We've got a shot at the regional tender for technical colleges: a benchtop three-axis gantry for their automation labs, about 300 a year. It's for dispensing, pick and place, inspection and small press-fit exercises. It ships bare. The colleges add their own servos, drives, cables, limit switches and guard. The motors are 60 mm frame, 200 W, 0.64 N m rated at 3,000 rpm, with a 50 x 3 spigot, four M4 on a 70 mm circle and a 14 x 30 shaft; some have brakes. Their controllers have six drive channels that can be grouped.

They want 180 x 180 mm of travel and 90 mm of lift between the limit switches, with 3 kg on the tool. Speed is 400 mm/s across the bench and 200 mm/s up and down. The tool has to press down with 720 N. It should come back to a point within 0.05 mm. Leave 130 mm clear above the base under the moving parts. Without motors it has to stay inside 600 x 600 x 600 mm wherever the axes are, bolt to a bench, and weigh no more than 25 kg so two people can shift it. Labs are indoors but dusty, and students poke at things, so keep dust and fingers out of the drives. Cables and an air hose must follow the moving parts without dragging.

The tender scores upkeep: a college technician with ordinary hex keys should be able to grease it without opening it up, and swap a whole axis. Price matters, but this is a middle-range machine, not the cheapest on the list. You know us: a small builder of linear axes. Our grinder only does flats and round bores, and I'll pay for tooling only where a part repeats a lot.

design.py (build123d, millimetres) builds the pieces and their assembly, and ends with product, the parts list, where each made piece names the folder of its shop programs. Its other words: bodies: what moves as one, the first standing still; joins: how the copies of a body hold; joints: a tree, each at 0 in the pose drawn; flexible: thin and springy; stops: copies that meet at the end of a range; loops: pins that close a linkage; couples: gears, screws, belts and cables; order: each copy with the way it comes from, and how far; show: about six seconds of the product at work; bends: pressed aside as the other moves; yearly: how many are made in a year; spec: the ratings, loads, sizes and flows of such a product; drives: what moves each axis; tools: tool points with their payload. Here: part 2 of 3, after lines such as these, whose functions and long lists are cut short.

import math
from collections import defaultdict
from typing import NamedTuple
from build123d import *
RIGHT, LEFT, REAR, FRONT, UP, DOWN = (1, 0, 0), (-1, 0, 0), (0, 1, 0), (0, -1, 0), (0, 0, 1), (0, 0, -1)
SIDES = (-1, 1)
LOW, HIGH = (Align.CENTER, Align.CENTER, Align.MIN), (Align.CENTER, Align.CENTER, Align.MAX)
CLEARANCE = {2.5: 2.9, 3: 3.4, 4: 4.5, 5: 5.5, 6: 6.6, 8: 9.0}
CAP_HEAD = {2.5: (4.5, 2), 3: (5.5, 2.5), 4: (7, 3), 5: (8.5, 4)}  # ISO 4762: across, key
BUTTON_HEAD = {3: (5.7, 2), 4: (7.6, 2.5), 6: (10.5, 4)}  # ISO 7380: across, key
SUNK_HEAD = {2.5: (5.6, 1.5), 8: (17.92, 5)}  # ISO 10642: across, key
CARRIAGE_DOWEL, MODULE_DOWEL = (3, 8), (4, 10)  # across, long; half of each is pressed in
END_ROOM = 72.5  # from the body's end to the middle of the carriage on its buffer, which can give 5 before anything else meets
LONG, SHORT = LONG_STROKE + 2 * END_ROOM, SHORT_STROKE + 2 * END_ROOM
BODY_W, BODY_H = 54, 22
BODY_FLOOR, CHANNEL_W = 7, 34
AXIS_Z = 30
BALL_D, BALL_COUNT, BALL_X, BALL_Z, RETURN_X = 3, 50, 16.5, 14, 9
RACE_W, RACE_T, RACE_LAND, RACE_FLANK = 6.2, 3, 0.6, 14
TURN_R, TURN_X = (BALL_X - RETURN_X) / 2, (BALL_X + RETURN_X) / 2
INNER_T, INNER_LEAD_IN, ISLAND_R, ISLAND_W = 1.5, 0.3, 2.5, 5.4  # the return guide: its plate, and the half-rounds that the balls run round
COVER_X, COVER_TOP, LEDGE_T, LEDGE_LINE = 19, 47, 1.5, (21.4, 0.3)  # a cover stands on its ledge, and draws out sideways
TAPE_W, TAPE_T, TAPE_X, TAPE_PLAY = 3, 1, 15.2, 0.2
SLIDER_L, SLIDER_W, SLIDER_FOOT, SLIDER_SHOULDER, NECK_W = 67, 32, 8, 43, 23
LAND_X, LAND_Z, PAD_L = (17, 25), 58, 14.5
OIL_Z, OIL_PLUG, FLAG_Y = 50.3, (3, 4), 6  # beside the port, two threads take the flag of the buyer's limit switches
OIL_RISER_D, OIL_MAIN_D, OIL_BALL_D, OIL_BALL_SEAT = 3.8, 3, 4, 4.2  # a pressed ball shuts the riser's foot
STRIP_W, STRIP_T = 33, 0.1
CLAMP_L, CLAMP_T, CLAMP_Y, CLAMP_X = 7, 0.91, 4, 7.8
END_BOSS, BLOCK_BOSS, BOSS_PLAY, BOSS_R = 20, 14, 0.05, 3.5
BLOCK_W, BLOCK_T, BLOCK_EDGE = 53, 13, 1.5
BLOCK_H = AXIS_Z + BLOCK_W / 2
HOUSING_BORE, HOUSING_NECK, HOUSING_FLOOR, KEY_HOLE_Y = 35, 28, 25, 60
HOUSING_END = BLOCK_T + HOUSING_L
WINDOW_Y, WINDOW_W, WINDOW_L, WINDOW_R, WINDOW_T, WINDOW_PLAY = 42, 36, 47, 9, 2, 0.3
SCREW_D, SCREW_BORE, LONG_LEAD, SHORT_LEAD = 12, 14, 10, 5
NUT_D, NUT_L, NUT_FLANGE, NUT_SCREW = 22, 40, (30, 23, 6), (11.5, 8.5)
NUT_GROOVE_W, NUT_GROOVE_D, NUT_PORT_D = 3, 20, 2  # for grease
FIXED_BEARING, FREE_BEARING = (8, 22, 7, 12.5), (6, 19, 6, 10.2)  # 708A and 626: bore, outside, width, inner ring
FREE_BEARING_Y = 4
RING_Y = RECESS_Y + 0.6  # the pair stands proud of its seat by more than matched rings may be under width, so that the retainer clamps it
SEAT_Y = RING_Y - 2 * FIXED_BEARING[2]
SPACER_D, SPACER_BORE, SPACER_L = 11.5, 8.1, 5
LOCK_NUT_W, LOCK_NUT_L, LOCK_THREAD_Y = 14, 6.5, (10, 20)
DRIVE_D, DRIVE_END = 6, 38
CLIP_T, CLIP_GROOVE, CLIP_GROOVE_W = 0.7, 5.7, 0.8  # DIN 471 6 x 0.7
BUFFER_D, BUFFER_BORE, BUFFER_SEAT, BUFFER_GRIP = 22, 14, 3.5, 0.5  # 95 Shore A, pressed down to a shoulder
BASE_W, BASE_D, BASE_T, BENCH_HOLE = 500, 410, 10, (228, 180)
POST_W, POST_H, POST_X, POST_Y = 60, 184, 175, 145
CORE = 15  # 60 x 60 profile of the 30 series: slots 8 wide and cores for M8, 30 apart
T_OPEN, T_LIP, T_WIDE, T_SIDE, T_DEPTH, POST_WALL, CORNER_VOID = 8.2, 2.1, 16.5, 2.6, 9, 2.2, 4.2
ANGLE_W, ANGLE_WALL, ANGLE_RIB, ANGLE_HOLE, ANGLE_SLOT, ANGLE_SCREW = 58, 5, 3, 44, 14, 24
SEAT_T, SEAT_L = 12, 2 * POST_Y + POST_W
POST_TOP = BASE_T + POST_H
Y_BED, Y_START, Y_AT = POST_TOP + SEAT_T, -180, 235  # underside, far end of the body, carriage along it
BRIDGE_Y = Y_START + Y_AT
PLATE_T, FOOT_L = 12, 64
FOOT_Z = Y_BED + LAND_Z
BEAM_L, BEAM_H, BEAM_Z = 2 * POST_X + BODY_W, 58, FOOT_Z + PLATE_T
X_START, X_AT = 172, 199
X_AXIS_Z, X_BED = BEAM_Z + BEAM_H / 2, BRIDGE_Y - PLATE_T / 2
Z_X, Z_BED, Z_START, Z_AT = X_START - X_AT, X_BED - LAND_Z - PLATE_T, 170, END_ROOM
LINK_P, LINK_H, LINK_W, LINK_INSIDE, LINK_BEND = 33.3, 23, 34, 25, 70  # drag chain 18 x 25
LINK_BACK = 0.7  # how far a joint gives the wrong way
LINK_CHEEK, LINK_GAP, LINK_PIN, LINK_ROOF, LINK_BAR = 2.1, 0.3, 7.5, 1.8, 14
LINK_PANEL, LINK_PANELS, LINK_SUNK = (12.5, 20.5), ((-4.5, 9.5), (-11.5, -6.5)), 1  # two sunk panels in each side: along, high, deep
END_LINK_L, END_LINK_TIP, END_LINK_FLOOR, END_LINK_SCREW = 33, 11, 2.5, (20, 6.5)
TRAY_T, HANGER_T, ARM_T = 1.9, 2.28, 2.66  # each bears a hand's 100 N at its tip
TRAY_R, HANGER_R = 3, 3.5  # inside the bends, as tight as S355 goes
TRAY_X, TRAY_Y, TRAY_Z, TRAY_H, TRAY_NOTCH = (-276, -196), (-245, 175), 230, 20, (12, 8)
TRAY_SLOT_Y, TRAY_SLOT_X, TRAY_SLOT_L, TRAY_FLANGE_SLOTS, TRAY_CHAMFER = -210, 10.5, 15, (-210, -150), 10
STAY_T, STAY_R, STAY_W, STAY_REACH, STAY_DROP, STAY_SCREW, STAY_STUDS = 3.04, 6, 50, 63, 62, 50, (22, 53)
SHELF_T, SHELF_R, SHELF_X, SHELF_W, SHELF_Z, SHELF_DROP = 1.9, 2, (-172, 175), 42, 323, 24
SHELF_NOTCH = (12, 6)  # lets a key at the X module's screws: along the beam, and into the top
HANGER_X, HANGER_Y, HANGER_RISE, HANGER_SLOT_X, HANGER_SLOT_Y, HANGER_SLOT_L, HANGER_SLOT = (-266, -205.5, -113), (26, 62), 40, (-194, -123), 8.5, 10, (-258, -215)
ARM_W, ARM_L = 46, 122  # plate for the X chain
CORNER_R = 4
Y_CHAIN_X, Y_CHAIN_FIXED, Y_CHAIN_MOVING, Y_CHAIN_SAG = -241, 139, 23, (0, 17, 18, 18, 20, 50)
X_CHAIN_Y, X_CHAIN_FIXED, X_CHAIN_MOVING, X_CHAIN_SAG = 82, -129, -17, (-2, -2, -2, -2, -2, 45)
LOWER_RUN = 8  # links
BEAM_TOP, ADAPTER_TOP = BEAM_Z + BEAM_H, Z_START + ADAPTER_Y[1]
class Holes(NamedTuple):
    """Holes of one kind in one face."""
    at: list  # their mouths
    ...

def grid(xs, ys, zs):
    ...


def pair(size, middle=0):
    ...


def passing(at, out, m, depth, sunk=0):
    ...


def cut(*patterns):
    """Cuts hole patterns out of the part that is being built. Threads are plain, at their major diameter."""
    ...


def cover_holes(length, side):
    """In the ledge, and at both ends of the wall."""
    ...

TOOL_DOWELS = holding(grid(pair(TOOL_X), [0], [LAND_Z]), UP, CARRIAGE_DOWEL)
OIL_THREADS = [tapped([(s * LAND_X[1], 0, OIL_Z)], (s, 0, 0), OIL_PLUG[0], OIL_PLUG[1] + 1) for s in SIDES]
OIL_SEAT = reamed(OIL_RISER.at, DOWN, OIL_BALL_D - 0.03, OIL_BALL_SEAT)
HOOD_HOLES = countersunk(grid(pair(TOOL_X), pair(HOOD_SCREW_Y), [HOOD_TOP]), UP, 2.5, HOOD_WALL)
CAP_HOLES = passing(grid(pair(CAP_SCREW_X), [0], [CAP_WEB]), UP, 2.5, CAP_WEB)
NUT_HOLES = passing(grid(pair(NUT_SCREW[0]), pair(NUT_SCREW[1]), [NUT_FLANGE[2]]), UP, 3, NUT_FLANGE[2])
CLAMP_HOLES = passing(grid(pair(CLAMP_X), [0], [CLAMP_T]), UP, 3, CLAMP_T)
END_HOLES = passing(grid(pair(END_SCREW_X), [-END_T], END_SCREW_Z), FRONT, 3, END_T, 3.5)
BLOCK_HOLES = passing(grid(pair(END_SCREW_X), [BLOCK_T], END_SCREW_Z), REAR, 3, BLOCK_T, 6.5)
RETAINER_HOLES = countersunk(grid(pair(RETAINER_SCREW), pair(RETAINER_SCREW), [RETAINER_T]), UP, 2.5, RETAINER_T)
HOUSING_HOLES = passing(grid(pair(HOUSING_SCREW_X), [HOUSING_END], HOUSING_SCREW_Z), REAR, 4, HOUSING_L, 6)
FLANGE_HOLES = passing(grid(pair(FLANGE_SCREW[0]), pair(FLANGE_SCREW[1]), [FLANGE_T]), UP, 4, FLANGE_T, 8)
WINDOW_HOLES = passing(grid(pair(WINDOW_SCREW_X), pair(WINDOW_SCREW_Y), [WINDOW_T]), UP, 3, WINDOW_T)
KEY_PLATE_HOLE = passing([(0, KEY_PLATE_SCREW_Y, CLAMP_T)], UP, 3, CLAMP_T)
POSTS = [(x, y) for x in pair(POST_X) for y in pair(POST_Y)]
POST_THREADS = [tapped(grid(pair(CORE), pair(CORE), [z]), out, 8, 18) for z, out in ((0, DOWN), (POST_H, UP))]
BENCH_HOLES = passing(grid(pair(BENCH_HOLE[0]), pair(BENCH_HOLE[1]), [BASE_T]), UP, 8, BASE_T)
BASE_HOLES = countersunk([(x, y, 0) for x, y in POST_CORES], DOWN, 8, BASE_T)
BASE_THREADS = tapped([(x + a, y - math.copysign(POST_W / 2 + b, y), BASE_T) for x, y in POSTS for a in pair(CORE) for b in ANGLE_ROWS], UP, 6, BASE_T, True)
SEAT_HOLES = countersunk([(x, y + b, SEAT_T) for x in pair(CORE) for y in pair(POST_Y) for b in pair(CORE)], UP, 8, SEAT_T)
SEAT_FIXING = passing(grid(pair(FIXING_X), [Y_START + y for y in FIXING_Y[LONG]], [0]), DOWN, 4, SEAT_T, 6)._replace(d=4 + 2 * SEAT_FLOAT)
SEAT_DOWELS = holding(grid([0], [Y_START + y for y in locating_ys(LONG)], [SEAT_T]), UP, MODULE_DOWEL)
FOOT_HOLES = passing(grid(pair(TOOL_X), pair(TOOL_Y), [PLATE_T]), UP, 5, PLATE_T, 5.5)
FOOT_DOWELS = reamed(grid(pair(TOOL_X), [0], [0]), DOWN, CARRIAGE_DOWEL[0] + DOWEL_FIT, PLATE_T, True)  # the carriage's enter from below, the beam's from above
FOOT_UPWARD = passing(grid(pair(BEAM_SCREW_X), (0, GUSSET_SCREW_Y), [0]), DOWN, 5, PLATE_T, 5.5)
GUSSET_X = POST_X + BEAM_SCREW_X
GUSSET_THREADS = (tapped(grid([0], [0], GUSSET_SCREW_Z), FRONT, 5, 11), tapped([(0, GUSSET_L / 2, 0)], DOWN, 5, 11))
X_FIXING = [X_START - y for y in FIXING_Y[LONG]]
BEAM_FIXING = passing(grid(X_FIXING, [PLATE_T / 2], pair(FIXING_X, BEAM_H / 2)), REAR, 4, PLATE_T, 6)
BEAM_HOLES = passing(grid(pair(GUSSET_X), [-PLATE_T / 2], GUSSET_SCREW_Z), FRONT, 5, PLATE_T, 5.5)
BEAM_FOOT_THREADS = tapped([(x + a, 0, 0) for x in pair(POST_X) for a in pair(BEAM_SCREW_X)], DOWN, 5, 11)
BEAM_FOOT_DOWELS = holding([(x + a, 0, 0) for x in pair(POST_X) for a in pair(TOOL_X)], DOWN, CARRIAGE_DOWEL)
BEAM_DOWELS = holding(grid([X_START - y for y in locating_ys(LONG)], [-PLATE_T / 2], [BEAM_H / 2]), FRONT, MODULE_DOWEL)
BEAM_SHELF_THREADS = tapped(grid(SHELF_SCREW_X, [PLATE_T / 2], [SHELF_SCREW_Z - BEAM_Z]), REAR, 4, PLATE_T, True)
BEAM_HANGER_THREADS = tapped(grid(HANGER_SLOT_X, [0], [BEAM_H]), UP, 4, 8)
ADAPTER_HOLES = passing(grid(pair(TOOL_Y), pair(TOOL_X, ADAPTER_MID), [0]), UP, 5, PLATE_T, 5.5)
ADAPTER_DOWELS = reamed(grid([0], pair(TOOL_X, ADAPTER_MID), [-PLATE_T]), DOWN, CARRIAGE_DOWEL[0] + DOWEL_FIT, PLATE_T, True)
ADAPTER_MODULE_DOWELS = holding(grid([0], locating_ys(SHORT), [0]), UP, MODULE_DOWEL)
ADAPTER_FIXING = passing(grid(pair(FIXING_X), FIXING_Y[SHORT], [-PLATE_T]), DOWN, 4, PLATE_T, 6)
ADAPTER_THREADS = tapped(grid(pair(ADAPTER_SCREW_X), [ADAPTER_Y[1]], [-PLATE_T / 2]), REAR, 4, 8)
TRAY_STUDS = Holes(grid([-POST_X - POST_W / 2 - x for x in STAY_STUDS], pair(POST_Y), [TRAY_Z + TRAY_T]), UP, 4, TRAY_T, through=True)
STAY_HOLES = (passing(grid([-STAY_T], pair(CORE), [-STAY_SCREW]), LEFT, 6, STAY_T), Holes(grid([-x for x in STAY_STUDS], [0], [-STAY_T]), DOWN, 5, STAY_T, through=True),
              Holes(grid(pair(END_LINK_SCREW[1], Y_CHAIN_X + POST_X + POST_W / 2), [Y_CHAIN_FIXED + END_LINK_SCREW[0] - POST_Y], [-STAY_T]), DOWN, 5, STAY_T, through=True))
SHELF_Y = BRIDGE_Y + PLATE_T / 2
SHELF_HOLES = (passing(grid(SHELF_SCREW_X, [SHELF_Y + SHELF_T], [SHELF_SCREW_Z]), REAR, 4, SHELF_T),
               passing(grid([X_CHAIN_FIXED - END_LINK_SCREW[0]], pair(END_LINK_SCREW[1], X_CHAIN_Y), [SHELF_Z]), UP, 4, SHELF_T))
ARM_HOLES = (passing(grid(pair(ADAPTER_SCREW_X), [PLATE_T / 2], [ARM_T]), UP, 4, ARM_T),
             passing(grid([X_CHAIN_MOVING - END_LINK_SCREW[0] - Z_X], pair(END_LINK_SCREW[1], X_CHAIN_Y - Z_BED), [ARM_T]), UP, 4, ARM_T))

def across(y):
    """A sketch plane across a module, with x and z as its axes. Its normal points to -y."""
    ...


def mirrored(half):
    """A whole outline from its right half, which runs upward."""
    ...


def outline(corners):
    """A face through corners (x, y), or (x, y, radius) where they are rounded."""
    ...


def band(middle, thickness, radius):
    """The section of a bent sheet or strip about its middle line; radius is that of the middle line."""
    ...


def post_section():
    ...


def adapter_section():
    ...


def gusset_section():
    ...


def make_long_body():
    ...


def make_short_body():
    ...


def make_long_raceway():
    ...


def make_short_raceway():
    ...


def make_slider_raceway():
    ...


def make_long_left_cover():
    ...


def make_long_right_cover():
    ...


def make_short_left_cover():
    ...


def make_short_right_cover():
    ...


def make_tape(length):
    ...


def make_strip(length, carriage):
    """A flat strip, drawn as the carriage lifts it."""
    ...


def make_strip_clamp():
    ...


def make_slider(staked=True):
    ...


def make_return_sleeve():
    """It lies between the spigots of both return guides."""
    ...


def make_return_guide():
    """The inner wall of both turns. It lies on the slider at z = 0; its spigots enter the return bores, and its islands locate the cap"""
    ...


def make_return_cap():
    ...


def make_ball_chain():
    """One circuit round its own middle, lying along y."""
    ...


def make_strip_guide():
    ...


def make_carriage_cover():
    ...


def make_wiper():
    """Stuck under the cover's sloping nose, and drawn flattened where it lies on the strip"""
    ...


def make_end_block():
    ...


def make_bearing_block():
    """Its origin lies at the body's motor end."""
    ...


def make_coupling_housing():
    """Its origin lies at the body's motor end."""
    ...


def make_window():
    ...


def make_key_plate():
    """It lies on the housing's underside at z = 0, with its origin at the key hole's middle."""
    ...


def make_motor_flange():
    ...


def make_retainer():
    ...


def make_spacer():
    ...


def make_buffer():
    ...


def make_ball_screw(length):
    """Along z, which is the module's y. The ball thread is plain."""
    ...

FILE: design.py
def make_ball_nut():
    """Its flange bears on z = 0."""
    with BuildPart() as nut:
        with BuildSketch():
            RectangleRounded(*NUT_FLANGE[:2], 2)
        extrude(amount=NUT_FLANGE[2])
        Cylinder(NUT_D / 2 - 0.01, NUT_L, align=HIGH)
        chamfer(nut.edges().sort_by(Axis.Z)[0], 0.8)
        Hole(SCREW_D / 2 + 0.2)
        with BuildSketch(Plane.XY.offset(-SLIDER_L / 2)):  # grease groove
            Circle(NUT_D / 2)
            Circle(NUT_GROOVE_D / 2, mode=Mode.SUBTRACT)
        extrude(amount=NUT_GROOVE_W / 2, both=True, mode=Mode.SUBTRACT)
        cut(NUT_HOLES, Holes([(0, -NUT_D / 2, -SLIDER_L / 2)], FRONT, NUT_PORT_D, NUT_D / 2))  # and its grease port
    return nut.part


def make_inner_ring(bearing):
    with BuildPart() as ring:
        Cylinder(bearing[3] / 2, bearing[2], align=LOW)
        Hole(bearing[0] / 2)
    return ring.part


def make_outer_ring(bearing):
    """With its balls and shields, which lie a little below the faces."""
    _, outside, width, inner = bearing
    with BuildPart() as ring:
        Cylinder(outside / 2, width, align=LOW)
        Hole(inner / 2 + 0.05)
        with Locations((0, 0, 0), (0, 0, width)):
            Cylinder(outside / 2 - 1.8, 0.6, mode=Mode.SUBTRACT)
    return ring.part


def make_lock_nut():
    with BuildPart() as nut:
        Box(LOCK_NUT_W, LOCK_NUT_W, LOCK_NUT_L, align=HIGH)
        Cylinder(LOCK_NUT_W * 0.6, LOCK_NUT_L, align=HIGH, mode=Mode.INTERSECT)
        Hole(FIXED_BEARING[0] / 2)
    return nut.part


def make_circlip():
    inner, width, lug, gap, ear = CLIP_GROOVE / 2, 1.3, 2.7, 1.5, 2.4
    with BuildPart() as ring:
        with BuildSketch():
            with Locations((0, 0.2 * width)):
                Circle(inner + 0.8 * width)
            with Locations(*[(s * (gap + ear) / 2, -0.6 * inner) for s in SIDES]):
                Rectangle(ear, inner + lug, align=(Align.CENTER, Align.MAX))
            Circle(inner + lug, mode=Mode.INTERSECT)
            Circle(inner, mode=Mode.SUBTRACT)
            Rectangle(gap, inner + 2 * lug, align=(Align.CENTER, Align.MAX), mode=Mode.SUBTRACT)
            with Locations(*[(s * (gap + ear) / 2, -inner - 1) for s in SIDES]):
                Circle(0.6, mode=Mode.SUBTRACT)
        extrude(amount=CLIP_T)
    return ring.part


# ---------------------------------------------------------------- frame and bridge
def make_base_plate():
    with BuildPart() as base:
        with BuildSketch():
            RectangleRounded(BASE_W, BASE_D, 1)
        extrude(amount=BASE_T)
        cut(BENCH_HOLES, BASE_HOLES, BASE_THREADS)
    return base.part


def make_post():
    with BuildPart() as post:
        with BuildSketch():
            add(post_section())
        extrude(amount=POST_H)
        cut(*POST_THREADS)
    return post.part


def make_foot_bracket():
    """Die-cast angle for the 60 x 60 profile. Its heel lies on the x axis, and it reaches toward -y."""
    with BuildPart() as angle:
        with BuildSketch(Plane.YZ):
            add(outline([(0, 0), (0, ANGLE_W), (-ANGLE_WALL - 2, ANGLE_W, 2), (-ANGLE_W, ANGLE_WALL + 2, 2), (-ANGLE_W, 0)]))
        extrude(amount=ANGLE_W / 2, both=True)
        with BuildSketch(Plane.YZ):
            add(outline([(-ANGLE_WALL, ANGLE_WALL, 3), (-ANGLE_WALL, 2 * ANGLE_W), (-2 * ANGLE_W, ANGLE_WALL)]))
        extrude(amount=ANGLE_W / 2 - ANGLE_RIB, both=True, mode=Mode.SUBTRACT)
        with BuildSketch(Plane.XZ, Plane.XY.rotated((0, 0, 180))):
            with Locations(*[(x, ANGLE_SCREW) for x in pair(CORE)]):
                SlotCenterToCenter(ANGLE_SLOT, CLEARANCE[6], rotation=90)
            with Locations(*[(x, ANGLE_HOLE) for x in pair(CORE)]):
                Circle(CLEARANCE[6] / 2)
        extrude(amount=ANGLE_WALL, mode=Mode.SUBTRACT)
    return angle.part


def make_module_seat():
    with BuildPart() as seat:
        with BuildSketch():
            RectangleRounded(POST_W, SEAT_L, 2)
        extrude(amount=SEAT_T)
        cut(SEAT_HOLES, SEAT_FIXING, SEAT_DOWELS)
    return seat.part


def make_bridge_foot():
    with BuildPart() as foot:
        with BuildSketch():
            RectangleRounded(BODY_W, FOOT_L, 1)
        extrude(amount=PLATE_T)
        cut(FOOT_HOLES, FOOT_DOWELS, FOOT_UPWARD)
    return foot.part


def make_bridge_beam():
    with BuildPart() as beam:
        Box(BEAM_L, PLATE_T, BEAM_H, align=LOW)
        cut(BEAM_FIXING, BEAM_HOLES, BEAM_FOOT_THREADS, BEAM_SHELF_THREADS, BEAM_HANGER_THREADS, BEAM_DOWELS, BEAM_FOOT_DOWELS)
    return beam.part


def make_gusset():
    with BuildPart() as gusset:
        with BuildSketch(Plane.YZ):
            add(gusset_section())
        extrude(amount=PLATE_T / 2, both=True)
        cut(*GUSSET_THREADS)
    return gusset.part


def make_z_adapter():
    """In the Z module's axes, under its body."""
    with BuildPart() as adapter:
        with BuildSketch():
            add(adapter_section())
        extrude(amount=-PLATE_T)
        cut(ADAPTER_HOLES, ADAPTER_DOWELS, ADAPTER_MODULE_DOWELS, ADAPTER_FIXING, ADAPTER_THREADS)
    return adapter.part


# ---------------------------------------------------------------- sheet pieces for the chains
SLOT_D = CLEARANCE[4]
TRAY_SLOTS = [(x, y) for x in pair(TRAY_SLOT_X, Y_CHAIN_X) for y in (TRAY_SLOT_Y, Y_CHAIN_FIXED + END_LINK_SCREW[0])]
TRAY_FLANGE_SLOT_Z, TRAY_FLANGE_SLOT_L = TRAY_Z + TRAY_H - 7, 8
HANGER_TOP = BEAM_TOP + HANGER_RISE + HANGER_T
HANGER_SLOTS = [(x, y) for x in HANGER_SLOT_X for y in pair(HANGER_SLOT_Y, sum(HANGER_Y) / 2)]
HANGER_CHAIN_Y = Y_CHAIN_MOVING + END_LINK_SCREW[0]


def make_chain_tray():
    floor, flange = TRAY_Z + TRAY_T / 2, TRAY_X[1] - TRAY_T / 2
    with BuildPart() as tray:
        with BuildSketch(across(TRAY_Y[0])):
            add(band([(TRAY_X[0], floor), (flange, floor), (flange, TRAY_Z + TRAY_H)], TRAY_T, TRAY_R + TRAY_T / 2))
        extrude(amount=TRAY_Y[0] - TRAY_Y[1])
        fillet(tray.edges().filter_by(Axis.Z).group_by(Axis.X)[0], CORNER_R)
        chamfer(tray.edges().filter_by(Axis.X).group_by(Axis.Z)[-1].sort_by(Axis.Y)[0], TRAY_CHAMFER)
        with Locations((TRAY_X[1], TRAY_Y[1], TRAY_Z)):  # clears the bearing block
            Box(2 * TRAY_NOTCH[1], 2 * TRAY_NOTCH[0], 3 * TRAY_H, mode=Mode.SUBTRACT)
        with BuildSketch(Plane.XY.offset(TRAY_Z)):
            with Locations(*TRAY_SLOTS):
                SlotOverall(TRAY_SLOT_L, SLOT_D)
        extrude(amount=TRAY_T, mode=Mode.SUBTRACT)
        with BuildSketch(Plane.YZ.offset(TRAY_X[1])):
            with Locations(*[(y, TRAY_FLANGE_SLOT_Z) for y in TRAY_FLANGE_SLOTS]):
                SlotOverall(TRAY_FLANGE_SLOT_L, SLOT_D)
        extrude(amount=-TRAY_T, mode=Mode.SUBTRACT)
        cut(TRAY_STUDS)
    return tray.part


def make_tray_bracket():
    """Its heel lies on the y axis, against a post"""
    with BuildPart() as stay:
        with BuildSketch(across(0)):
            add(band([(-STAY_REACH, -STAY_T / 2), (-STAY_T / 2, -STAY_T / 2), (-STAY_T / 2, -STAY_DROP)], STAY_T, STAY_R + STAY_T / 2))
        extrude(amount=STAY_W / 2, both=True)
        fillet(stay.edges().filter_by(Axis.Z).group_by(Axis.X)[0] + stay.edges().filter_by(Axis.X).group_by(Axis.Z)[0], CORNER_R)
        cut(*STAY_HOLES)
    return stay.part


def make_chain_shelf():
    leg, top = SHELF_Y + SHELF_T / 2, SHELF_Z - SHELF_T / 2
    with BuildPart() as shelf:
        with BuildSketch(Plane.YZ.offset(SHELF_X[0])):
            add(band([(leg, SHELF_Z - SHELF_DROP), (leg, top), (SHELF_Y + SHELF_W, top)], SHELF_T, SHELF_R + SHELF_T / 2))
        extrude(amount=SHELF_X[1] - SHELF_X[0])
        fillet(shelf.edges().filter_by(Axis.Z).group_by(Axis.Y)[-1] + shelf.edges().filter_by(Axis.Y).group_by(Axis.Z)[0], CORNER_R)
        with Locations(*[(x, SHELF_Y, SHELF_Z) for x in X_FIXING]):
            Box(SHELF_NOTCH[0], 2 * SHELF_NOTCH[1], SHELF_DROP, align=HIGH, mode=Mode.SUBTRACT)
        cut(*SHELF_HOLES)
    return shelf.part


def make_chain_bracket():
    top, foot, riser = HANGER_TOP - HANGER_T / 2, BEAM_TOP + HANGER_T / 2, HANGER_X[1]
    with BuildPart() as hanger:
        with BuildSketch(across(HANGER_Y[0])):
            add(band([(HANGER_X[0], top), (riser, top), (riser, foot), (HANGER_X[2], foot)], HANGER_T, HANGER_R + HANGER_T / 2))
        extrude(amount=HANGER_Y[0] - HANGER_Y[1])
        corners = hanger.edges().filter_by(Axis.Z).group_by(Axis.X)
        chamfer(corners[0] + corners[-1], CORNER_R)
        with BuildSketch(Plane.XY.offset(BEAM_TOP)):
            with Locations(*HANGER_SLOTS):
                SlotOverall(HANGER_SLOT_L, SLOT_D, rotation=90)
            with Locations((sum(HANGER_SLOT) / 2, HANGER_CHAIN_Y)):
                SlotOverall(HANGER_SLOT[1] - HANGER_SLOT[0], SLOT_D)
        extrude(amount=HANGER_TOP - BEAM_TOP, mode=Mode.SUBTRACT)
    return hanger.part


def make_chain_plate():
    with BuildPart() as arm:
        with BuildSketch():
            RectangleRounded(ARM_W, ARM_L, CORNER_R / 2, align=(Align.CENTER, Align.MIN))
        extrude(amount=ARM_T)
        cut(*ARM_HOLES)
    return arm.part


# ---------------------------------------------------------------- drag chain: x along a link from its pins to its eyes, z to the outside of the loop
LINK_R, LINK_SPLIT = LINK_H / 2, LINK_W / 2 - LINK_CHEEK


def chain_cheeks(web, pins=None, eyes=None):
    """Both side plates of the link that is being built: inner cheeks with pins at x = pins, outer cheeks with eyes at x = eyes."""
    layers = ((LINK_INSIDE / 2, LINK_SPLIT - LINK_GAP, [pins], [eyes]), (LINK_SPLIT - LINK_GAP, LINK_SPLIT, [], [pins, eyes]), (LINK_SPLIT, LINK_W / 2, [eyes], [pins]))
    for start, end, discs, rooms in layers:
        with BuildSketch(mode=Mode.PRIVATE) as plate:
            add(web)
            for x in (x for x in rooms if x is not None):
                with Locations((x, 0)):
                    Circle(LINK_R + LINK_GAP, mode=Mode.SUBTRACT)
            for x in (x for x in discs if x is not None):
                with Locations((x, 0)):
                    Circle(LINK_R)
        for s in SIDES:
            extrude(across(s * start) * plate.sketch.faces().sort_by(SortBy.AREA)[-1], amount=end - start, dir=(0, s, 0))
    for s in SIDES:
        if pins is not None:
            with Locations(Plane((pins, s * (LINK_SPLIT - LINK_GAP), 0), z_dir=(0, s, 0)).location):
                Cylinder(LINK_PIN / 2, LINK_CHEEK, align=LOW)
        if eyes is not None:
            cut(Holes([(eyes, s * LINK_W / 2, 0)], (0, s, 0), LINK_PIN + LINK_GAP, LINK_CHEEK))


def make_chain_link():
    stop = LINK_R * math.tan(math.radians(LINK_BEND / 2 + 1))  # the lower corners meet when the chain is fully bent
    with BuildPart() as link:
        chain_cheeks(outline([(0, 0), (stop, -LINK_R), (LINK_P - stop, -LINK_R), (LINK_P, 0), (LINK_P, LINK_R), (0, LINK_R)]), 0, LINK_P)
        for low, high in LINK_PANELS:
            with Locations(*grid([sum(LINK_PANEL) / 2], pair(LINK_W / 2), [low])):
                Box(LINK_PANEL[1] - LINK_PANEL[0], 2 * LINK_SUNK, high - low, align=LOW, mode=Mode.SUBTRACT)
        with Locations((LINK_P / 2, 0, LINK_R)):  # closed roof
            Box(LINK_P - LINK_GAP, LINK_INSIDE - 2 * LINK_GAP, LINK_ROOF, align=HIGH)
            Box(LINK_P - LINK_H, LINK_INSIDE, LINK_ROOF, align=HIGH)
        with Locations((LINK_P / 2, 0, -LINK_R)):  # cross bar with its catch
            Box(LINK_BAR, LINK_INSIDE, LINK_ROOF, align=LOW)
            Box(LINK_BAR / 2, LINK_INSIDE * 0.6, LINK_ROOF / 3, align=LOW, mode=Mode.SUBTRACT)
    return link.part


def end_link(way):
    """An end link that reaches this way from its joint, with its floor toward +z."""
    with BuildPart() as link:
        web = outline([(0, -LINK_R), (way * LINK_R / 3, -LINK_R), (way * END_LINK_L, LINK_R - END_LINK_TIP, 2), (way * END_LINK_L, LINK_R), (0, LINK_R)])
        chain_cheeks(web, *((0, None) if way > 0 else (None, 0)))
        with Locations((way * (END_LINK_L + LINK_R + 1) / 2, 0, LINK_R)):
            Box(END_LINK_L - LINK_R - 1, LINK_INSIDE, END_LINK_FLOOR, align=HIGH)
        cut(end_link_holes(way))
    return link.part


def end_link_holes(way):
    return passing(grid([way * END_LINK_SCREW[0]], pair(END_LINK_SCREW[1]), [LINK_R - END_LINK_FLOOR]), DOWN, 4, END_LINK_FLOOR)


def make_fixed_end_link():
    return end_link(1)


def make_moving_end_link():
    return end_link(-1)


class Chain(NamedTuple):
    """A drag chain as it lies. Its links are counted from the moving end; a heading is a link's slope, which grows round the loop."""
    sag: tuple  # headings of the upper run
    reach: float  # from the moving joint toward the loop, and
    drop: float  # down, to the fixed joint
    riding: int  # links that ride along with the moving end; they are hinged like the rest, but count as part of that body
    lying: int  # links that never leave the tray; likewise

    @property
    def headings(self):
        x, z = span(self.sag)
        x, z = self.reach + LOWER_RUN * LINK_P - x, self.drop - z
        chord, spread = math.degrees(math.atan2(z, x)), math.degrees(math.acos(math.hypot(x, z) / 2 / LINK_P))
        return [*self.sag, chord - spread, chord + spread, *[180] * LOWER_RUN]

    def rolled(self, travel):
        """The headings when the moving end has gone so far toward the loop: the bend passes from link to link."""
        drawn = self.headings

        def shifted(links, tightness):
            places = [min(max(k + links, 0), len(drawn) - 1.001) for k in range(len(drawn))]
            slopes = [drawn[int(p)] + (drawn[int(p) + 1] - drawn[int(p)]) * (p % 1) for p in places]
            return drawn[:self.riding] + [max(drawn[0], 90 - tightness * (90 - a)) if a < 90 else a for a in slopes[self.riding:]]

        level = lambda links: shifted(links, root(lambda t: self.drop - span(shifted(links, t))[1], 0.5, 2))
        return level(root(lambda links: self.reach - travel - span(level(links))[0], -2, 3))


def span(headings):
    return sum(LINK_P * math.cos(math.radians(a)) for a in headings), sum(LINK_P * math.sin(math.radians(a)) for a in headings)


def root(rising, low, high):
    for _ in range(30):
        middle = (low + high) / 2
        low, high = (middle, high) if rising(middle) < 0 else (low, middle)
    return middle


X_CHAIN_Z, Y_CHAIN_Z = ADAPTER_TOP + ARM_T + LINK_R, HANGER_TOP - HANGER_T - LINK_R
CHAINS = {"x": Chain(X_CHAIN_SAG, X_CHAIN_FIXED - X_CHAIN_MOVING, X_CHAIN_Z - SHELF_Z - LINK_R, 2, 6),
          "y": Chain(Y_CHAIN_SAG, Y_CHAIN_MOVING - Y_CHAIN_FIXED, Y_CHAIN_Z - TRAY_Z - TRAY_T - LINK_R, 1, 7)}


# ---------------------------------------------------------------- standard parts
def screw_shank(m, length, key, top):
    """Adds the shank, and sinks the socket into the head's top."""
    Cylinder(m / 2, length - 0.12 * m, align=HIGH)
    with Locations((0, 0, -length)):
        Cone(0.38 * m, m / 2, 0.12 * m, align=LOW)
    with BuildSketch(mode=Mode.PRIVATE) as socket:
        RegularPolygon(key / 2, 6, major_radius=False)
    extrude(Plane.XY.offset(top) * socket.sketch, amount=-0.4 * m, mode=Mode.SUBTRACT)


def make_cap_screw(m, length):
    with BuildPart() as screw:
        Cylinder(CAP_HEAD[m][0] / 2, m, align=LOW)
        chamfer(screw.edges().sort_by(Axis.Z)[-1], 0.08 * m)
        screw_shank(m, length, CAP_HEAD[m][1], m)
    return screw.part


def make_button_screw(m, length):
    r, key, high = BUTTON_HEAD[m][0] / 2, BUTTON_HEAD[m][1], 0.55 * m
    with BuildPart() as screw:
        with BuildSketch(Plane.XZ):
            with BuildLine():
                dome = RadiusArc((r, 0.2 * high), (0.62 * key, high), -r)
                Polyline(dome @ 1, (0, high), (0, 0), (r, 0), dome @ 0)
            make_face()
        revolve()
        screw_shank(m, length, key, high)
    return screw.part


def make_sunk_screw(m, length):
    r, key = SUNK_HEAD[m][0] / 2, SUNK_HEAD[m][1]
    with BuildPart() as screw:
        Cone(m / 2, r, r - m / 2, align=HIGH)
        screw_shank(m, length, key, 0)
    return screw.part


def make_set_screw(m, length):
    with BuildPart() as screw:
        screw_shank(m, length, m / 2, 0)
    return screw.part


def make_nut_m4():
    """With a nylon insert in its collar."""
    with BuildPart() as nut:
        with BuildSketch():
            RegularPolygon(3.5, 6, major_radius=False)
        extrude(amount=3.2)
        with Locations((0, 0, 3.2)):
            Cone(3.3, 2.8, 1.8, align=LOW)
        Hole(2)
    return nut.part


def make_stud(d, length):
    with BuildPart() as stud:
        Cylinder(d / 2, length, align=LOW)
        chamfer(stud.edges().sort_by(Axis.Z)[-1], 0.1 * d)
    return stud.part


def make_dowel(d, length):
    with BuildPart() as dowel:
        Cylinder(d / 2, length, align=LOW)
        chamfer(dowel.edges().filter_by(GeomType.CIRCLE), 0.1 * d)
    return dowel.part


def make_ball(d):
    with BuildPart() as ball:
        Sphere(d / 2)
    return ball.part


def make_hammer_nut():
    """For slot 8 of the 30 series, M6. It bears on the lips at z = 0; the slot runs along x."""
    length, width, under, bevel, neck = 16, 7.8, 4.2, 1.8, 1.6
    with BuildPart() as nut:
        with BuildSketch(Plane.YZ):
            add(outline(mirrored([(length / 2 - bevel, -under), (length / 2, bevel - under), (length / 2, 0)])))
        extrude(amount=width / 2, both=True)
        with BuildSketch() as plan:
            Rectangle(width, length)
            fillet([v for v in plan.vertices() if v.X * v.Y > 0], width * 0.45)
        extrude(amount=-under, mode=Mode.INTERSECT)
        with BuildSketch() as rib:
            Rectangle(width, width)
            fillet([v for v in rib.vertices() if v.X * v.Y > 0], width * 0.45)
        extrude(amount=neck)
        Hole(3)
    return nut.part


# ---------------------------------------------------------------- where each copy goes, and in which order
PLACES, BODIES = defaultdict(list), defaultdict(list, frame=[])
JOINS, JOINTS, STOPS, COUPLES, LOOPS, BENDS = [], [], [], [], [], []
ALONG, BACK = Rot(-90, 0, 0), Rot(90, 0, 0)  # turn a piece's z along a module, or against it

def place(piece, body, places):
    """Notes copies of a piece on a body, and gives their names."""
    names = [f"{piece}-{len(PLACES[piece]) + k + 1}" for k in range(len(places))]
    PLACES[piece] += places
    BODIES[body] += names
    return names


def point(frame, at=(0, 0, 0)):
    return [round(v, 4) for v in (frame * Pos(at)).position]


def direction(frame, way):
    return [round(b - a, 4) for a, b in zip(point(frame), point(frame, way))]


def put(names, way, travel, frame=Location()):
    return {"put": names, "from": direction(frame, way), "travel": travel}


def screw_in(piece, body, frame, holes):
    """The step that puts a screw into each of these holes."""
    return put(place(piece, body, [frame * seat for seat in holes.seats()]), holes.out, float(piece.rpartition("x")[2]) + 8, frame)


def group(name, steps, way, travel, frame=Location()):
    return [{"group": name, "steps": steps}, put(["@" + name], way, travel, frame)]


def module(name, at, length, carriage, fixed, moving, slide, sense):
    """Places one module, on the bodies fixed and moving, and gives the steps that build it. sense: whether the joint slide counts along the module or against it."""
    size, lead = ("Long", LONG_LEAD) if length == LONG else ("Short", SHORT_LEAD)
    rotor, car, end, axis = name + " screw", at * Pos(0, carriage, 0), at * Pos(0, length, 0), at * Pos(0, 0, AXIS_Z)
    on_axis = lambda y, turn=ALONG: [axis * Pos(0, y, 0) * turn]

    body = place(size + " body", fixed, [at])
    races = place(size + " raceway", fixed, [at * Pos(s * CHANNEL_W / 2, 0, BALL_Z) * Rot(0, -s * 90, 0) for s in SIDES])
    slider = place("Slider", moving, [car])
    inserts = place("Slider raceway", moving, [car * Pos(s * SLIDER_W / 2, -SLIDER_L / 2, BALL_Z) * Rot(0, s * 90, 0) for s in SIDES])
    screw = place(size + " ball screw", rotor, on_axis(0))
    nut_at = car * Pos(0, SLIDER_L / 2, AXIS_Z) * ALONG
    nut = place(size + " ball nut", moving, [nut_at])
    faces = [car * Pos(0, s * SLIDER_L / 2, BALL_Z) * (ALONG if s > 0 else BACK) for s in SIDES]
    plug = place("Ball plug", moving, [car * OIL_SEAT.mouths(OIL_BALL_SEAT / 2)[0]])
    runner = [{"put": slider}, *[put([race], (s, 0, 0), RACE_T + 2, at) for s, race in zip(SIDES, inserts)], put(plug, DOWN, 6, at),
              put(place("Return sleeve", moving, [car * Pos(x, 0, BALL_Z) * ALONG for x in pair(RETURN_X)]), REAR, SLIDER_L + 2, at),
              *[put(place("Return guide", moving, [face]), UP, 10, face) for face in faces],
              {"put": place("Ball chain", moving, [car * Pos(x, 0, BALL_Z) for x in pair(TURN_X)]), "in_place": "threaded"}]
    for face, port in zip(faces, OIL_THREADS):
        cap_at = face * Pos(0, 0, INNER_T)
        runner += [screw_in("Set screw M3x4", moving, car, port), put(place("Return cap", moving, [cap_at]), UP, 10, cap_at), screw_in("Cap screw M2.5x10", moving, cap_at, CAP_HOLES)]
    runner += [put(screw + nut, REAR, carriage + SLIDER_L, at), screw_in("Cap screw M3x12", moving, nut_at, NUT_HOLES)]
    steps = [{"put": body}, *[put([race], (-s, 0, 0), RACE_T + 2, at) for s, race in zip(SIDES, races)], *group(name + " slider", runner, REAR, length + 2, at)]

    # far end: the floating bearing
    far_buffer = place("Buffer", fixed, on_axis(END_BOSS - BUFFER_SEAT))
    free = place("626 inner ring", rotor, on_axis(FREE_BEARING_Y)) + place("626 outer ring", fixed, on_axis(FREE_BEARING_Y))
    clip = place("Circlip", rotor, on_axis(FREE_BEARING_Y, BACK))
    end_block = place("End block", fixed, [at])
    steps += [put(far_buffer, FRONT, END_ROOM, at), put(free, FRONT, 12, at), put(clip, FRONT, 6, at), put(end_block, FRONT, END_BOSS + 2, at), screw_in("Cap screw M3x12", fixed, at, END_HOLES)]

    # motor end: the fixed bearings and the mount
    block, near_buffer = place("Bearing block", fixed, [end]), place("Buffer", fixed, on_axis(length - BLOCK_BOSS + BUFFER_SEAT, BACK))
    steps += group(name + " block", [{"put": block}, put(near_buffer, FRONT, 10, at)], REAR, END_ROOM, at)
    for y in (SEAT_Y, SEAT_Y + FIXED_BEARING[2]):
        steps += [put(place("708 inner ring", rotor, on_axis(length + y)) + place("708 outer ring", fixed, on_axis(length + y)), REAR, DRIVE_END + 12, at)]
    retainer_at, flange_at = on_axis(length + RING_Y)[0], on_axis(length + HOUSING_END)[0]
    window_at = end * Pos(0, WINDOW_Y, BLOCK_H - WINDOW_T)
    key_at = end * Pos(0, KEY_HOLE_Y, BLOCK_H - BLOCK_W) * Rot(0, 180, 0)
    steps += [put(place("Retainer", fixed, [retainer_at]), REAR, DRIVE_END, at), screw_in("Countersunk screw M2.5x8", fixed, retainer_at, RETAINER_HOLES),
              put(place("Spacer", rotor, [retainer_at]), REAR, DRIVE_END, at),
              put(place("Lock nut", rotor, on_axis(length + RING_Y + SPACER_L, BACK)), REAR, DRIVE_END, at),
              screw_in("Cap screw M3x12", fixed, end, BLOCK_HOLES),  # only now, with the carriage run up to the block
              put(place("Coupling housing", fixed, [end]), REAR, DRIVE_END, at), screw_in("Cap screw M4x60", fixed, end, HOUSING_HOLES),
              put(place("Motor flange", fixed, [flange_at]), REAR, 10, at), screw_in("Cap screw M4x10", fixed, flange_at, FLANGE_HOLES),
              put(place("Window", fixed, [window_at]), UP, 10, at), screw_in("Button screw M3x6", fixed, window_at, WINDOW_HOLES),
              put(place("Key plate", fixed, [key_at]), UP, 10, key_at), screw_in("Button screw M3x5", fixed, key_at, KEY_PLATE_HOLE)]

    # covers and strip
    for s, side in zip(SIDES, ("left", "right")):
        cover, tape = place(f"{size} {side} cover", fixed, [at]), place(size + " magnetic tape", fixed, [at * Pos(s * TAPE_X, 0, 0)])
        ledge, wall = cover_holes(length, s)
        ledge = ledge._replace(at=ledge.at if length == LONG else ledge.at[:-1])  # the short module's middle holes stay open
        JOINS.append([*tape, *cover, "glue"])
        steps += group(f"{name} {side} cover", [{"put": cover}, put(tape, UP, 5, at)], (s, 0, 0), 20, at)
        steps += [screw_in("Button screw M3x6", fixed, at, ledge), screw_in("Countersunk screw M2.5x6", fixed, at, wall)]
    guide, strip = place("Strip guide", moving, [car]), place(name[0].upper() + " strip", fixed, [at])
    steps += [put(guide, UP, 15, at), put(strip, UP, 15, at)]
    for y in (CLAMP_Y, length - CLAMP_Y):
        clamp_at = at * Pos(0, y, COVER_TOP + STRIP_T)
        steps += [put(place("Strip clamp", fixed, [clamp_at]), UP, 15, at), screw_in("Button screw M3x5", fixed, clamp_at, CLAMP_HOLES)]
    hood, wipers = place("Carriage cover", moving, [car]), place("Wiper", moving, [car, car * Rot(0, 0, 180)])
    steps += [*group(name + " hood", [{"put": hood}, put(wipers, DOWN, 10, at)], UP, 15, at), screw_in("Countersunk screw M2.5x8", moving, car, HOOD_HOLES)]

    JOINS.extend([[*body, race, "stake"] for race in races] + [[*slider, race, "stake"] for race in inserts] + [[wiper, *hood, "glue"] for wiper in wipers])
    JOINS.extend([[*plug, *slider, "press"], [*far_buffer, *end_block, "press"], [*near_buffer, *block, "press"]])
    BENDS.extend([*strip, copy] for copy in guide + wipers + hood + slider)
    # Both Y modules are one slide, and both pairs of buffers stop it; the left pair is named
    ends = (sense * (END_ROOM - carriage), sense * (length - END_ROOM - carriage))
    if slide not in [joint["name"] for joint in JOINTS]:
        JOINTS.append({"name": slide, "type": "slide", "on": fixed, "moves": moving, "at": point(car, (0, 0, BALL_Z)), "axis": direction(at, (0, sense, 0)), "range": sorted(ends)})
        STOPS.extend([{"joint": slide, "at": ends[0], "between": slider + far_buffer}, {"joint": slide, "at": ends[1], "between": nut + near_buffer}])
    JOINTS.append({"name": rotor, "type": "hinge", "on": fixed, "moves": rotor, "at": point(axis, (0, length, 0)), "axis": direction(at, REAR)})
    COUPLES.append({"follows": rotor, "drive": slide, "ratio": -sense * 360 / lead, "between": screw + nut, "unit": True})
    return steps


def dowels(piece, body, holder, frame, holes):
    """The step that presses a dowel into each of these holes of the copy holder."""
    pins = place(piece, body, [frame * floor for floor in holes.mouths(holes.depth)])
    JOINS.extend([pin, holder, "press"] for pin in pins)
    return put(pins, holes.out, 2 * holes.depth, frame)


def hammer_nuts(seats):
    """The steps that drop a nut into a post's slot behind each place on its face."""
    return [put(place("Hammer nut", "frame", [seat * Pos(0, 0, -T_LIP)]), UP, POST_H) for seat in seats]


def through_bolts(body, frame, holes, grip, screw="Button screw M4x12"):
    """The steps for a screw in each hole, and a nut behind what it clamps."""
    nuts = place("Nut M4", body, [frame * seat * Pos(0, 0, -grip) * Rot(180, 0, 0) for seat in holes.mouths()])
    return [screw_in(screw, body, frame, holes), put(nuts, tuple(-v for v in holes.out), 12, frame)]


def drag_chain(name, at, fixed, moving, floor_up):
    """Places a chain whose moving joint lies at the origin of at. Gives the steps that join it up, and the places of both end links."""
    chain = CHAINS[name]
    headings = chain.headings
    joints = [at * Pos(x, 0, -z) for x, z in (span(headings[:k]) for k in range(len(headings) + 1))]
    moving_at, fixed_at = at * Rot(0 if floor_up else 180, 0, 0), joints[-1] * Rot(0, 180, 0)
    links, body = place("Fixed end link", fixed, [fixed_at]), fixed
    for k in reversed(range(len(headings))):
        if k < chain.riding:
            body = moving
        elif k < len(headings) - chain.lying:
            link, bend, back = f"{name} link {k + 1}", headings[k + 1] - headings[k], 0 if body == fixed else LINK_BACK
            JOINTS.append({"name": link, "type": "hinge", "on": body, "moves": link, "at": point(joints[k + 1]), "axis": direction(at, FRONT), "range": [round(-bend - back, 1), round(LINK_BEND - bend, 1)], "limp": True})
            body = link
        links += place("Chain link", body, [joints[k] * Rot(0, headings[k], 0)])
    LOOPS.append({"between": [link, moving], "at": point(joints[chain.riding]), "axis": direction(at, FRONT)})
    links += place("Moving end link", moving, [moving_at])
    # The links snap together, pins into eyes, with the cheeks sprung open
    return [{"put": links[:1]}] + [{"put": [link], "in_place": "opened"} for link in links[1:]], fixed_at, moving_at


def travel(start, end, seconds):
    count, steps = math.ceil(math.dist(start, end) / 12), []
    for n in range(1, count + 1):
        x, y = (round(a + (b - a) * n / count, 2) for a, b in zip(start, end))
        move = {"x": x, "y": y}
        for name, gone in (("x", x), ("y", -y)):
            chain = CHAINS[name]
            drawn, rolled = chain.headings, chain.rolled(gone)
            for k in range(chain.riding + 1, len(drawn) - chain.lying):
                if k != len(chain.sag) - 1:  # this joint and the topmost follow from the others
                    move[f"{name} link {k + 1}"] = round(rolled[k + 1] - rolled[k] - drawn[k + 1] + drawn[k], 2)
        steps.append({"move": move, "seconds": round(seconds / count, 3), "steady": True})
    return steps


def stroke(z, seconds):
    return [{"move": {"z": z}, "seconds": seconds}]


def gantry():
    """Places every copy, and gives the order of assembly."""
    here = Location()
    steps = [{"put": place("Base plate", "frame", [here])}, put(place("Post", "frame", [Pos(x, y, BASE_T) for x, y in POSTS]), UP, 20),
             screw_in("Countersunk screw M8x25", "frame", here, BASE_HOLES)]
    for x, y in POSTS[1:]:  # the front left post has none
        heel = Pos(x, y, BASE_T) * Rot(0, 0, 0 if y > 0 else 180) * Pos(0, -POST_W / 2, 0)
        steps += hammer_nuts([heel * Plane((a, 0, ANGLE_SCREW), x_dir=UP, z_dir=FRONT).location for a in pair(CORE)])
        steps += [put(place("Foot bracket", "frame", [heel]), UP, 20),
                  screw_in("Button screw M6x12", "frame", heel, passing(grid(pair(CORE), [-ANGLE_WALL], [ANGLE_SCREW]), FRONT, 6, ANGLE_WALL)),
                  screw_in("Button screw M6x12", "frame", heel, passing(grid(pair(CORE), [-ANGLE_SCREW], [ANGLE_WALL]), UP, 6, ANGLE_WALL))]
    stays = [Pos(-POST_X - POST_W / 2, y, TRAY_Z) for y in pair(POST_Y)]
    for stay in stays:
        steps += hammer_nuts([stay * Plane((0, y, -STAY_SCREW), x_dir=UP, z_dir=LEFT).location for y in pair(CORE)])
    seats = [Pos(x, 0, POST_TOP) for x in pair(POST_X)]
    steps += [put(place("Module seat", "frame", seats), UP, 20)] + [screw_in("Countersunk screw M8x25", "frame", seat, SEAT_HOLES) for seat in seats]

    # Both Y modules. The left one is the datum, on two dowels; the right one lies loose as yet, and its carriage has one dowel, about which it can turn.
    left, right = (Pos(x, Y_START, Y_BED) for x in pair(POST_X))
    steps += [dowels("Module dowel", "frame", "Module seat-1", seats[0], SEAT_DOWELS), *group("y left", module("y left", left, LONG, Y_AT, "frame", "bridge", "y", 1), UP, 20),
              screw_in("Cap screw M4x12", "frame", seats[0], SEAT_FIXING), dowels("Dowel", "bridge", "Slider-1", left * Pos(0, Y_AT, 0), TOOL_DOWELS),
              *group("y right", module("y right", right, LONG, Y_AT, "frame", "bridge", "y", 1), UP, 20),
              dowels("Dowel", "bridge", "Slider-2", right * Pos(0, Y_AT, 0), TOOL_DOWELS._replace(at=TOOL_DOWELS.at[:1]))]

    # the Y chain's tray
    tray, studs = place("Chain tray", "frame", [here]), place("Stud", "frame", [mouth * Rot(180, 0, 0) for mouth in TRAY_STUDS.mouths()])
    JOINS.extend([stud, *tray, "press"] for stud in studs)
    steps += group("tray", [{"put": tray}, put(studs, UP, 14), put(place("Tray bracket", "frame", stays), DOWN, 20),
                            put(place("Nut M4", "frame", [stay * seat for stay in stays for seat in STAY_HOLES[1].seats()]), DOWN, 10)], LEFT, 20)
    steps += [screw_in("Button screw M6x10", "frame", stay, STAY_HOLES[0]) for stay in stays]

    # The bridge. It is run from end to end while the right module's screws are tightened, which sets that one parallel to the left.
    feet, beam = [Pos(x, BRIDGE_Y, FOOT_Z) for x in pair(POST_X)], Pos(0, BRIDGE_Y, BEAM_Z)
    bridge = [{"put": place("Bridge beam", "bridge", [beam])}, dowels("Dowel", "bridge", "Bridge beam-1", beam, BEAM_FOOT_DOWELS), dowels("Module dowel", "bridge", "Bridge beam-1", beam, BEAM_DOWELS),
              put(place("Gusset", "bridge", [Pos(x, SHELF_Y, BEAM_Z) for x in pair(GUSSET_X)]), REAR, 20),
              screw_in("Black screw M5x16", "bridge", beam, BEAM_HOLES), put(place("Bridge foot", "bridge", feet), DOWN, 20)]
    for s, foot in zip(SIDES, feet):
        bridge += [screw_in("Cap screw M5x16", "bridge", foot, FOOT_UPWARD._replace(at=[p for p in FOOT_UPWARD.at if p[1] == 0 or p[0] * s > 0]))]
    steps += group("bridge", bridge, UP, 20) + [screw_in("Cap screw M5x16", "bridge", foot, FOOT_HOLES) for foot in feet] + [screw_in("Cap screw M4x12", "frame", seats[1], SEAT_FIXING)]

    # the X module
    x_at = Plane((X_START, X_BED, X_AXIS_Z), x_dir=UP, z_dir=FRONT).location
    steps += group("x", module("x", x_at, LONG, X_AT, "bridge", "saddle", "x", -1), FRONT, 40) + [screw_in("Cap screw M4x12", "bridge", beam, BEAM_FIXING)]

    # the saddle with the Z module
    z_at = Plane((Z_X, Z_BED, Z_START), x_dir=RIGHT, z_dir=FRONT).location
    adapter = [{"put": place("Z adapter", "saddle", [z_at])}, dowels("Module dowel", "saddle", "Z adapter-1", z_at, ADAPTER_MODULE_DOWELS)]
    steps += [dowels("Dowel", "saddle", "Slider-3", x_at * Pos(0, X_AT, 0), TOOL_DOWELS), *group("adapter", adapter, FRONT, 20), screw_in("Cap screw M5x16", "saddle", z_at, ADAPTER_HOLES)]
    steps += group("z", module("z", z_at, SHORT, Z_AT, "saddle", "tool carriage", "z", 1), FRONT, 20) + [screw_in("Cap screw M4x12", "saddle", z_at, ADAPTER_FIXING)]

    # the X chain
    arm = Pos(Z_X, Z_BED, ADAPTER_TOP)
    chain, fixed_at, moving_at = drag_chain("x", Pos(X_CHAIN_MOVING, X_CHAIN_Y, X_CHAIN_Z), "bridge", "saddle", False)
    steps += [put(place("Chain shelf", "bridge", [here]), REAR, 20), screw_in("Button screw M4x8", "bridge", here, SHELF_HOLES[0]),
              put(place("Chain plate", "saddle", [arm]), REAR, 30), screw_in("Button screw M4x8", "saddle", arm, ARM_HOLES[0]), *group("x chain", chain, REAR, 50),
              *through_bolts("bridge", fixed_at, end_link_holes(1), END_LINK_FLOOR + SHELF_T), *through_bolts("saddle", moving_at, end_link_holes(-1), END_LINK_FLOOR + ARM_T)]

    # the Y chain
    chain, fixed_at, moving_at = drag_chain("y", Pos(Y_CHAIN_X, Y_CHAIN_MOVING, Y_CHAIN_Z) * Rot(0, 0, -90), "frame", "bridge", True)
    hanger_foot = passing(grid(HANGER_SLOT_X, [BRIDGE_Y], [BEAM_TOP + HANGER_T]), UP, 4, HANGER_T)
    hanger_top = passing(grid(pair(END_LINK_SCREW[1], Y_CHAIN_X), [HANGER_CHAIN_Y], [HANGER_TOP]), UP, 4, HANGER_T)
    steps += [put(place("Chain bracket", "bridge", [here]), UP, 20), screw_in("Button screw M4x8", "bridge", here, hanger_foot), *group("y chain", chain, LEFT, 60),
              *through_bolts("frame", fixed_at, end_link_holes(1), END_LINK_FLOOR + TRAY_T + STAY_T, "Button screw M4x16"), *through_bolts("bridge", here, hanger_top, END_LINK_FLOOR + HANGER_T)]
    return steps


ORDER = gantry()


def copies(piece, shape):
    return [at * shape for at in PLACES[piece]]


if __name__ == "__main__":
    assembly = Compound(children=[
        *copies("Base plate", make_base_plate()),  # Base plate
        *copies("Post", make_post()),  # Post
        *copies("Foot bracket", make_foot_bracket()),  # Foot bracket
        *copies("Module seat", make_module_seat()),  # Module seat
        *copies("Bridge foot", make_bridge_foot()),  # Bridge foot
        *copies("Bridge beam", make_bridge_beam()),  # Bridge beam
        *copies("Gusset", make_gusset()),  # Gusset
        *copies("Z adapter", make_z_adapter()),  # Z adapter
        *copies("Long body", make_long_body()),  # Long body
        *copies("Short body", make_short_body()),  # Short body
        *copies("Long raceway", make_long_raceway()),  # Long raceway
        *copies("Short raceway", make_short_raceway()),  # Short raceway
        *copies("Long left cover", make_long_left_cover()),  # Long left cover
        *copies("Long right cover", make_long_right_cover()),  # Long right cover
        *copies("Short left cover", make_short_left_cover()),  # Short left cover
        *copies("Short right cover", make_short_right_cover()),  # Short right cover
        *copies("Strip clamp", make_strip_clamp()),  # Strip clamp
        *copies("Slider", make_slider()),  # Slider
        *copies("Slider raceway", make_slider_raceway()),  # Slider raceway
        *copies("Return sleeve", make_return_sleeve()),  # Return sleeve
        *copies("Return guide", make_return_guide()),  # Return guide
        *copies("Return cap", make_return_cap()),  # Return cap
        *copies("Ball chain", make_ball_chain()),  # Ball chain
        *copies("Strip guide", make_strip_guide()),  # Strip guide
        *copies("Carriage cover", make_carriage_cover()),  # Carriage cover
        *copies("Wiper", make_wiper()),  # Wiper
        *copies("End block", make_end_block()),  # End block
        *copies("Bearing block", make_bearing_block()),  # Bearing block
        *copies("Buffer", make_buffer()),  # Buffer
        *copies("Retainer", make_retainer()),  # Retainer
        *copies("Spacer", make_spacer()),  # Spacer
        *copies("Lock nut", make_lock_nut()),  # Lock nut
        *copies("Circlip", make_circlip()),  # Circlip
        *copies("Coupling housing", make_coupling_housing()),  # Coupling housing
        *copies("Window", make_window()),  # Window
        *copies("Key plate", make_key_plate()),  # Key plate
        *copies("Motor flange", make_motor_flange()),  # Motor flange
        *copies("Chain tray", make_chain_tray()),  # Chain tray
        *copies("Tray bracket", make_tray_bracket()),  # Tray bracket
        *copies("Chain shelf", make_chain_shelf()),  # Chain shelf
        *copies("Chain bracket", make_chain_bracket()),  # Chain bracket
        *copies("Chain plate", make_chain_plate()),  # Chain plate
        *copies("Chain link", make_chain_link()),  # Chain link
        *copies("Fixed end link", make_fixed_end_link()),  # Fixed end link
        *copies("Moving end link", make_moving_end_link()),  # Moving end link
        *copies("Hammer nut", make_hammer_nut()),  # Hammer nut
        *copies("Nut M4", make_nut_m4()),  # Nut M4
        *copies("Long magnetic tape", make_tape(LONG)),  # Long magnetic tape
        *copies("Short magnetic tape", make_tape(SHORT)),  # Short magnetic tape
        *copies("Y strip", make_strip(LONG, Y_AT)),  # Y strip
        *copies("X strip", make_strip(LONG, X_AT)),  # X strip
        *copies("Z strip", make_strip(SHORT, Z_AT)),  # Z strip
        *copies("Long ball screw", make_ball_screw(LONG)),  # Long ball screw
        *copies("Short ball screw", make_ball_screw(SHORT)),  # Short ball screw
        *copies("Long ball nut", make_ball_nut()),  # Long ball nut
        *copies("Short ball nut", make_ball_nut()),  # Short ball nut
        *copies("708 inner ring", make_inner_ring(FIXED_BEARING)),  # 708 inner ring
        *copies("708 outer ring", make_outer_ring(FIXED_BEARING)),  # 708 outer ring
        *copies("626 inner ring", make_inner_ring(FREE_BEARING)),  # 626 inner ring
        *copies("626 outer ring", make_outer_ring(FREE_BEARING)),  # 626 outer ring
        *copies("Dowel", make_dowel(*CARRIAGE_DOWEL)),  # Dowel
        *copies("Module dowel", make_dowel(*MODULE_DOWEL)),  # Module dowel
        *copies("Ball plug", make_ball(OIL_BALL_D)),  # Ball plug
        *copies("Stud", make_stud(4, 12)),  # Stud
        *copies("Black screw M5x16", make_cap_screw(5, 16)),  # Black screw M5x16
        *copies("Button screw M3x5", make_button_screw(3, 5)),  # Button screw M3x5
        *copies("Button screw M3x6", make_button_screw(3, 6)),  # Button screw M3x6
        *copies("Button screw M4x12", make_button_screw(4, 12)),  # Button screw M4x12
        *copies("Button screw M4x16", make_button_screw(4, 16)),  # Button screw M4x16
        *copies("Button screw M4x8", make_button_screw(4, 8)),  # Button screw M4x8
        *copies("Button screw M6x10", make_button_screw(6, 10)),  # Button screw M6x10
        *copies("Button screw M6x12", make_button_screw(6, 12)),  # Button screw M6x12
        *copies("Cap screw M2.5x10", make_cap_screw(2.5, 10)),  # Cap screw M2.5x10
        *copies("Cap screw M3x12", make_cap_screw(3, 12)),  # Cap screw M3x12
        *copies("Cap screw M4x10", make_cap_screw(4, 10)),  # Cap screw M4x10
        *copies("Cap screw M4x12", make_cap_screw(4, 12)),  # Cap screw M4x12
        *copies("Cap screw M4x60", make_cap_screw(4, 60)),  # Cap screw M4x60
        *copies("Cap screw M5x16", make_cap_screw(5, 16)),  # Cap screw M5x16
        *copies("Countersunk screw M2.5x6", make_sunk_screw(2.5, 6)),  # Countersunk screw M2.5x6
        *copies("Countersunk screw M2.5x8", make_sunk_screw(2.5, 8)),  # Countersunk screw M2.5x8
        *copies("Countersunk screw M8x25", make_sunk_screw(8, 25)),  # Countersunk screw M8x25
        *copies("Set screw M3x4", make_set_screw(*OIL_PLUG)),  # Set screw M3x4
    ])


def made(piece, material, finish, **more):
    return {piece: {"folder": piece.lower().replace(" ", "_"), "material": material, "finish": finish, **more}}


def thread(male, d, pitch, start, end):
    return {"male": male, "d": d, "pitch": pitch, "from": [0, 0, start], "to": [0, 0, end]}


def ball_screw_unit(size, length, lead, grams):
    unit = {"bought": f"rolled ball screw and nut 12 x {lead}, C7, {length + DRIVE_END - FREE_BEARING_Y + 2.5:.0f} long; ends and nut (22 across with a grease groove, flange 30 x 23) to drawing", "material": "bearing steel", "finish": "bright steel"}
    return {size + " ball screw": {**unit, "grams": grams, "threads": [thread(True, FIXED_BEARING[0], 1, *(length + y for y in LOCK_THREAD_Y))]}, size + " ball nut": {**unit, "grams": 95}}


PLATE, PROFILE, SILVER = "aluminium 6061-T6", "aluminium 6063-T6", "anodised aluminium"
DRAG_CHAIN = {"bought": "drag chain 18 x 25, R28, pitch 33.3, half closed, 16 links with end links", "material": "PA6-GF30", "finish": "#26282b plastic"}
FIXED_PAIR = {"bought": "angular contact ball bearing 708A, 8 x 22 x 7, matched", "material": "bearing steel", "finish": "bright steel"}
TOOL_POINT, Z_THRUST = [Z_X, Z_BED - LAND_Z, Z_START + Z_AT], 720
STANDARDS = {"Cap": "ISO4762", "Black": "ISO4762", "Button": "ISO7380", "Countersunk": "ISO10642", "Set": "ISO4026"}

# No motors, couplings, sensors, cables or guards are fitted: the buyer adds them, with a brake on Z, and runs the cables through the chains.
# The flanges are for 200 W servos of the 60 frame, with the drives' torque limit set to their rated 0.64 N m.
# At 3000 rpm, X and each Y screw then give 500 mm/s and 360 N, Z 250 mm/s and 720 N.
# Both Y screws take a motor, and the controller runs them as one axis: a screw that idled would drag the bridge out of square.
# Screws in tapped metal are set with medium threadlocker; those of the panes and carriage covers, which it would craze, have a nylon patch.
product = {
    "name": "Three-axis gantry of ball-screw linear modules",
    "yearly": 300,
    "pieces": {
        **{k: v for piece in ("Base plate", "Module seat", "Bridge foot", "Bridge beam", "Gusset", "Z adapter", "Bearing block", "Coupling housing", "Motor flange") for k, v in made(piece, PLATE, SILVER).items()},
        **{k: v for piece in ("Post", "Long left cover", "Long right cover", "Short left cover", "Short right cover") for k, v in made(piece, PROFILE, SILVER).items()},
        **{k: v for piece in ("Long body", "Short body", "Slider") for k, v in made(piece, PROFILE, SILVER, set=True).items()},
        **{k: v for piece in ("Long raceway", "Short raceway", "Slider raceway") for k, v in made(piece, "bearing steel 100Cr6", "bright steel").items()},
        **{k: v for piece in ("Chain bracket", "Chain plate") for k, v in made(piece, "structural steel S355", "nickel steel").items()},
        **made("Strip clamp", "stainless steel 304", "stainless steel"),
        **made("Key plate", "stainless steel 304", "stainless steel"),
        **{k: v for piece in ("Return cap", "Return guide", "Return sleeve", "Strip guide") for k, v in made(piece, "acetal (POM)", "white plastic").items()},
        **{k: v for piece in ("Retainer", "Spacer") for k, v in made(piece, "steel C45", "blackened steel").items()},
        **{k: v for piece in ("Chain tray", "Tray bracket") for k, v in made(piece, "structural steel S355", "#1d2026 paint").items()},
        **made("End block", PLATE, "#15171a anodised"),
        **made("Chain shelf", "aluminium 5052-H32", SILVER),
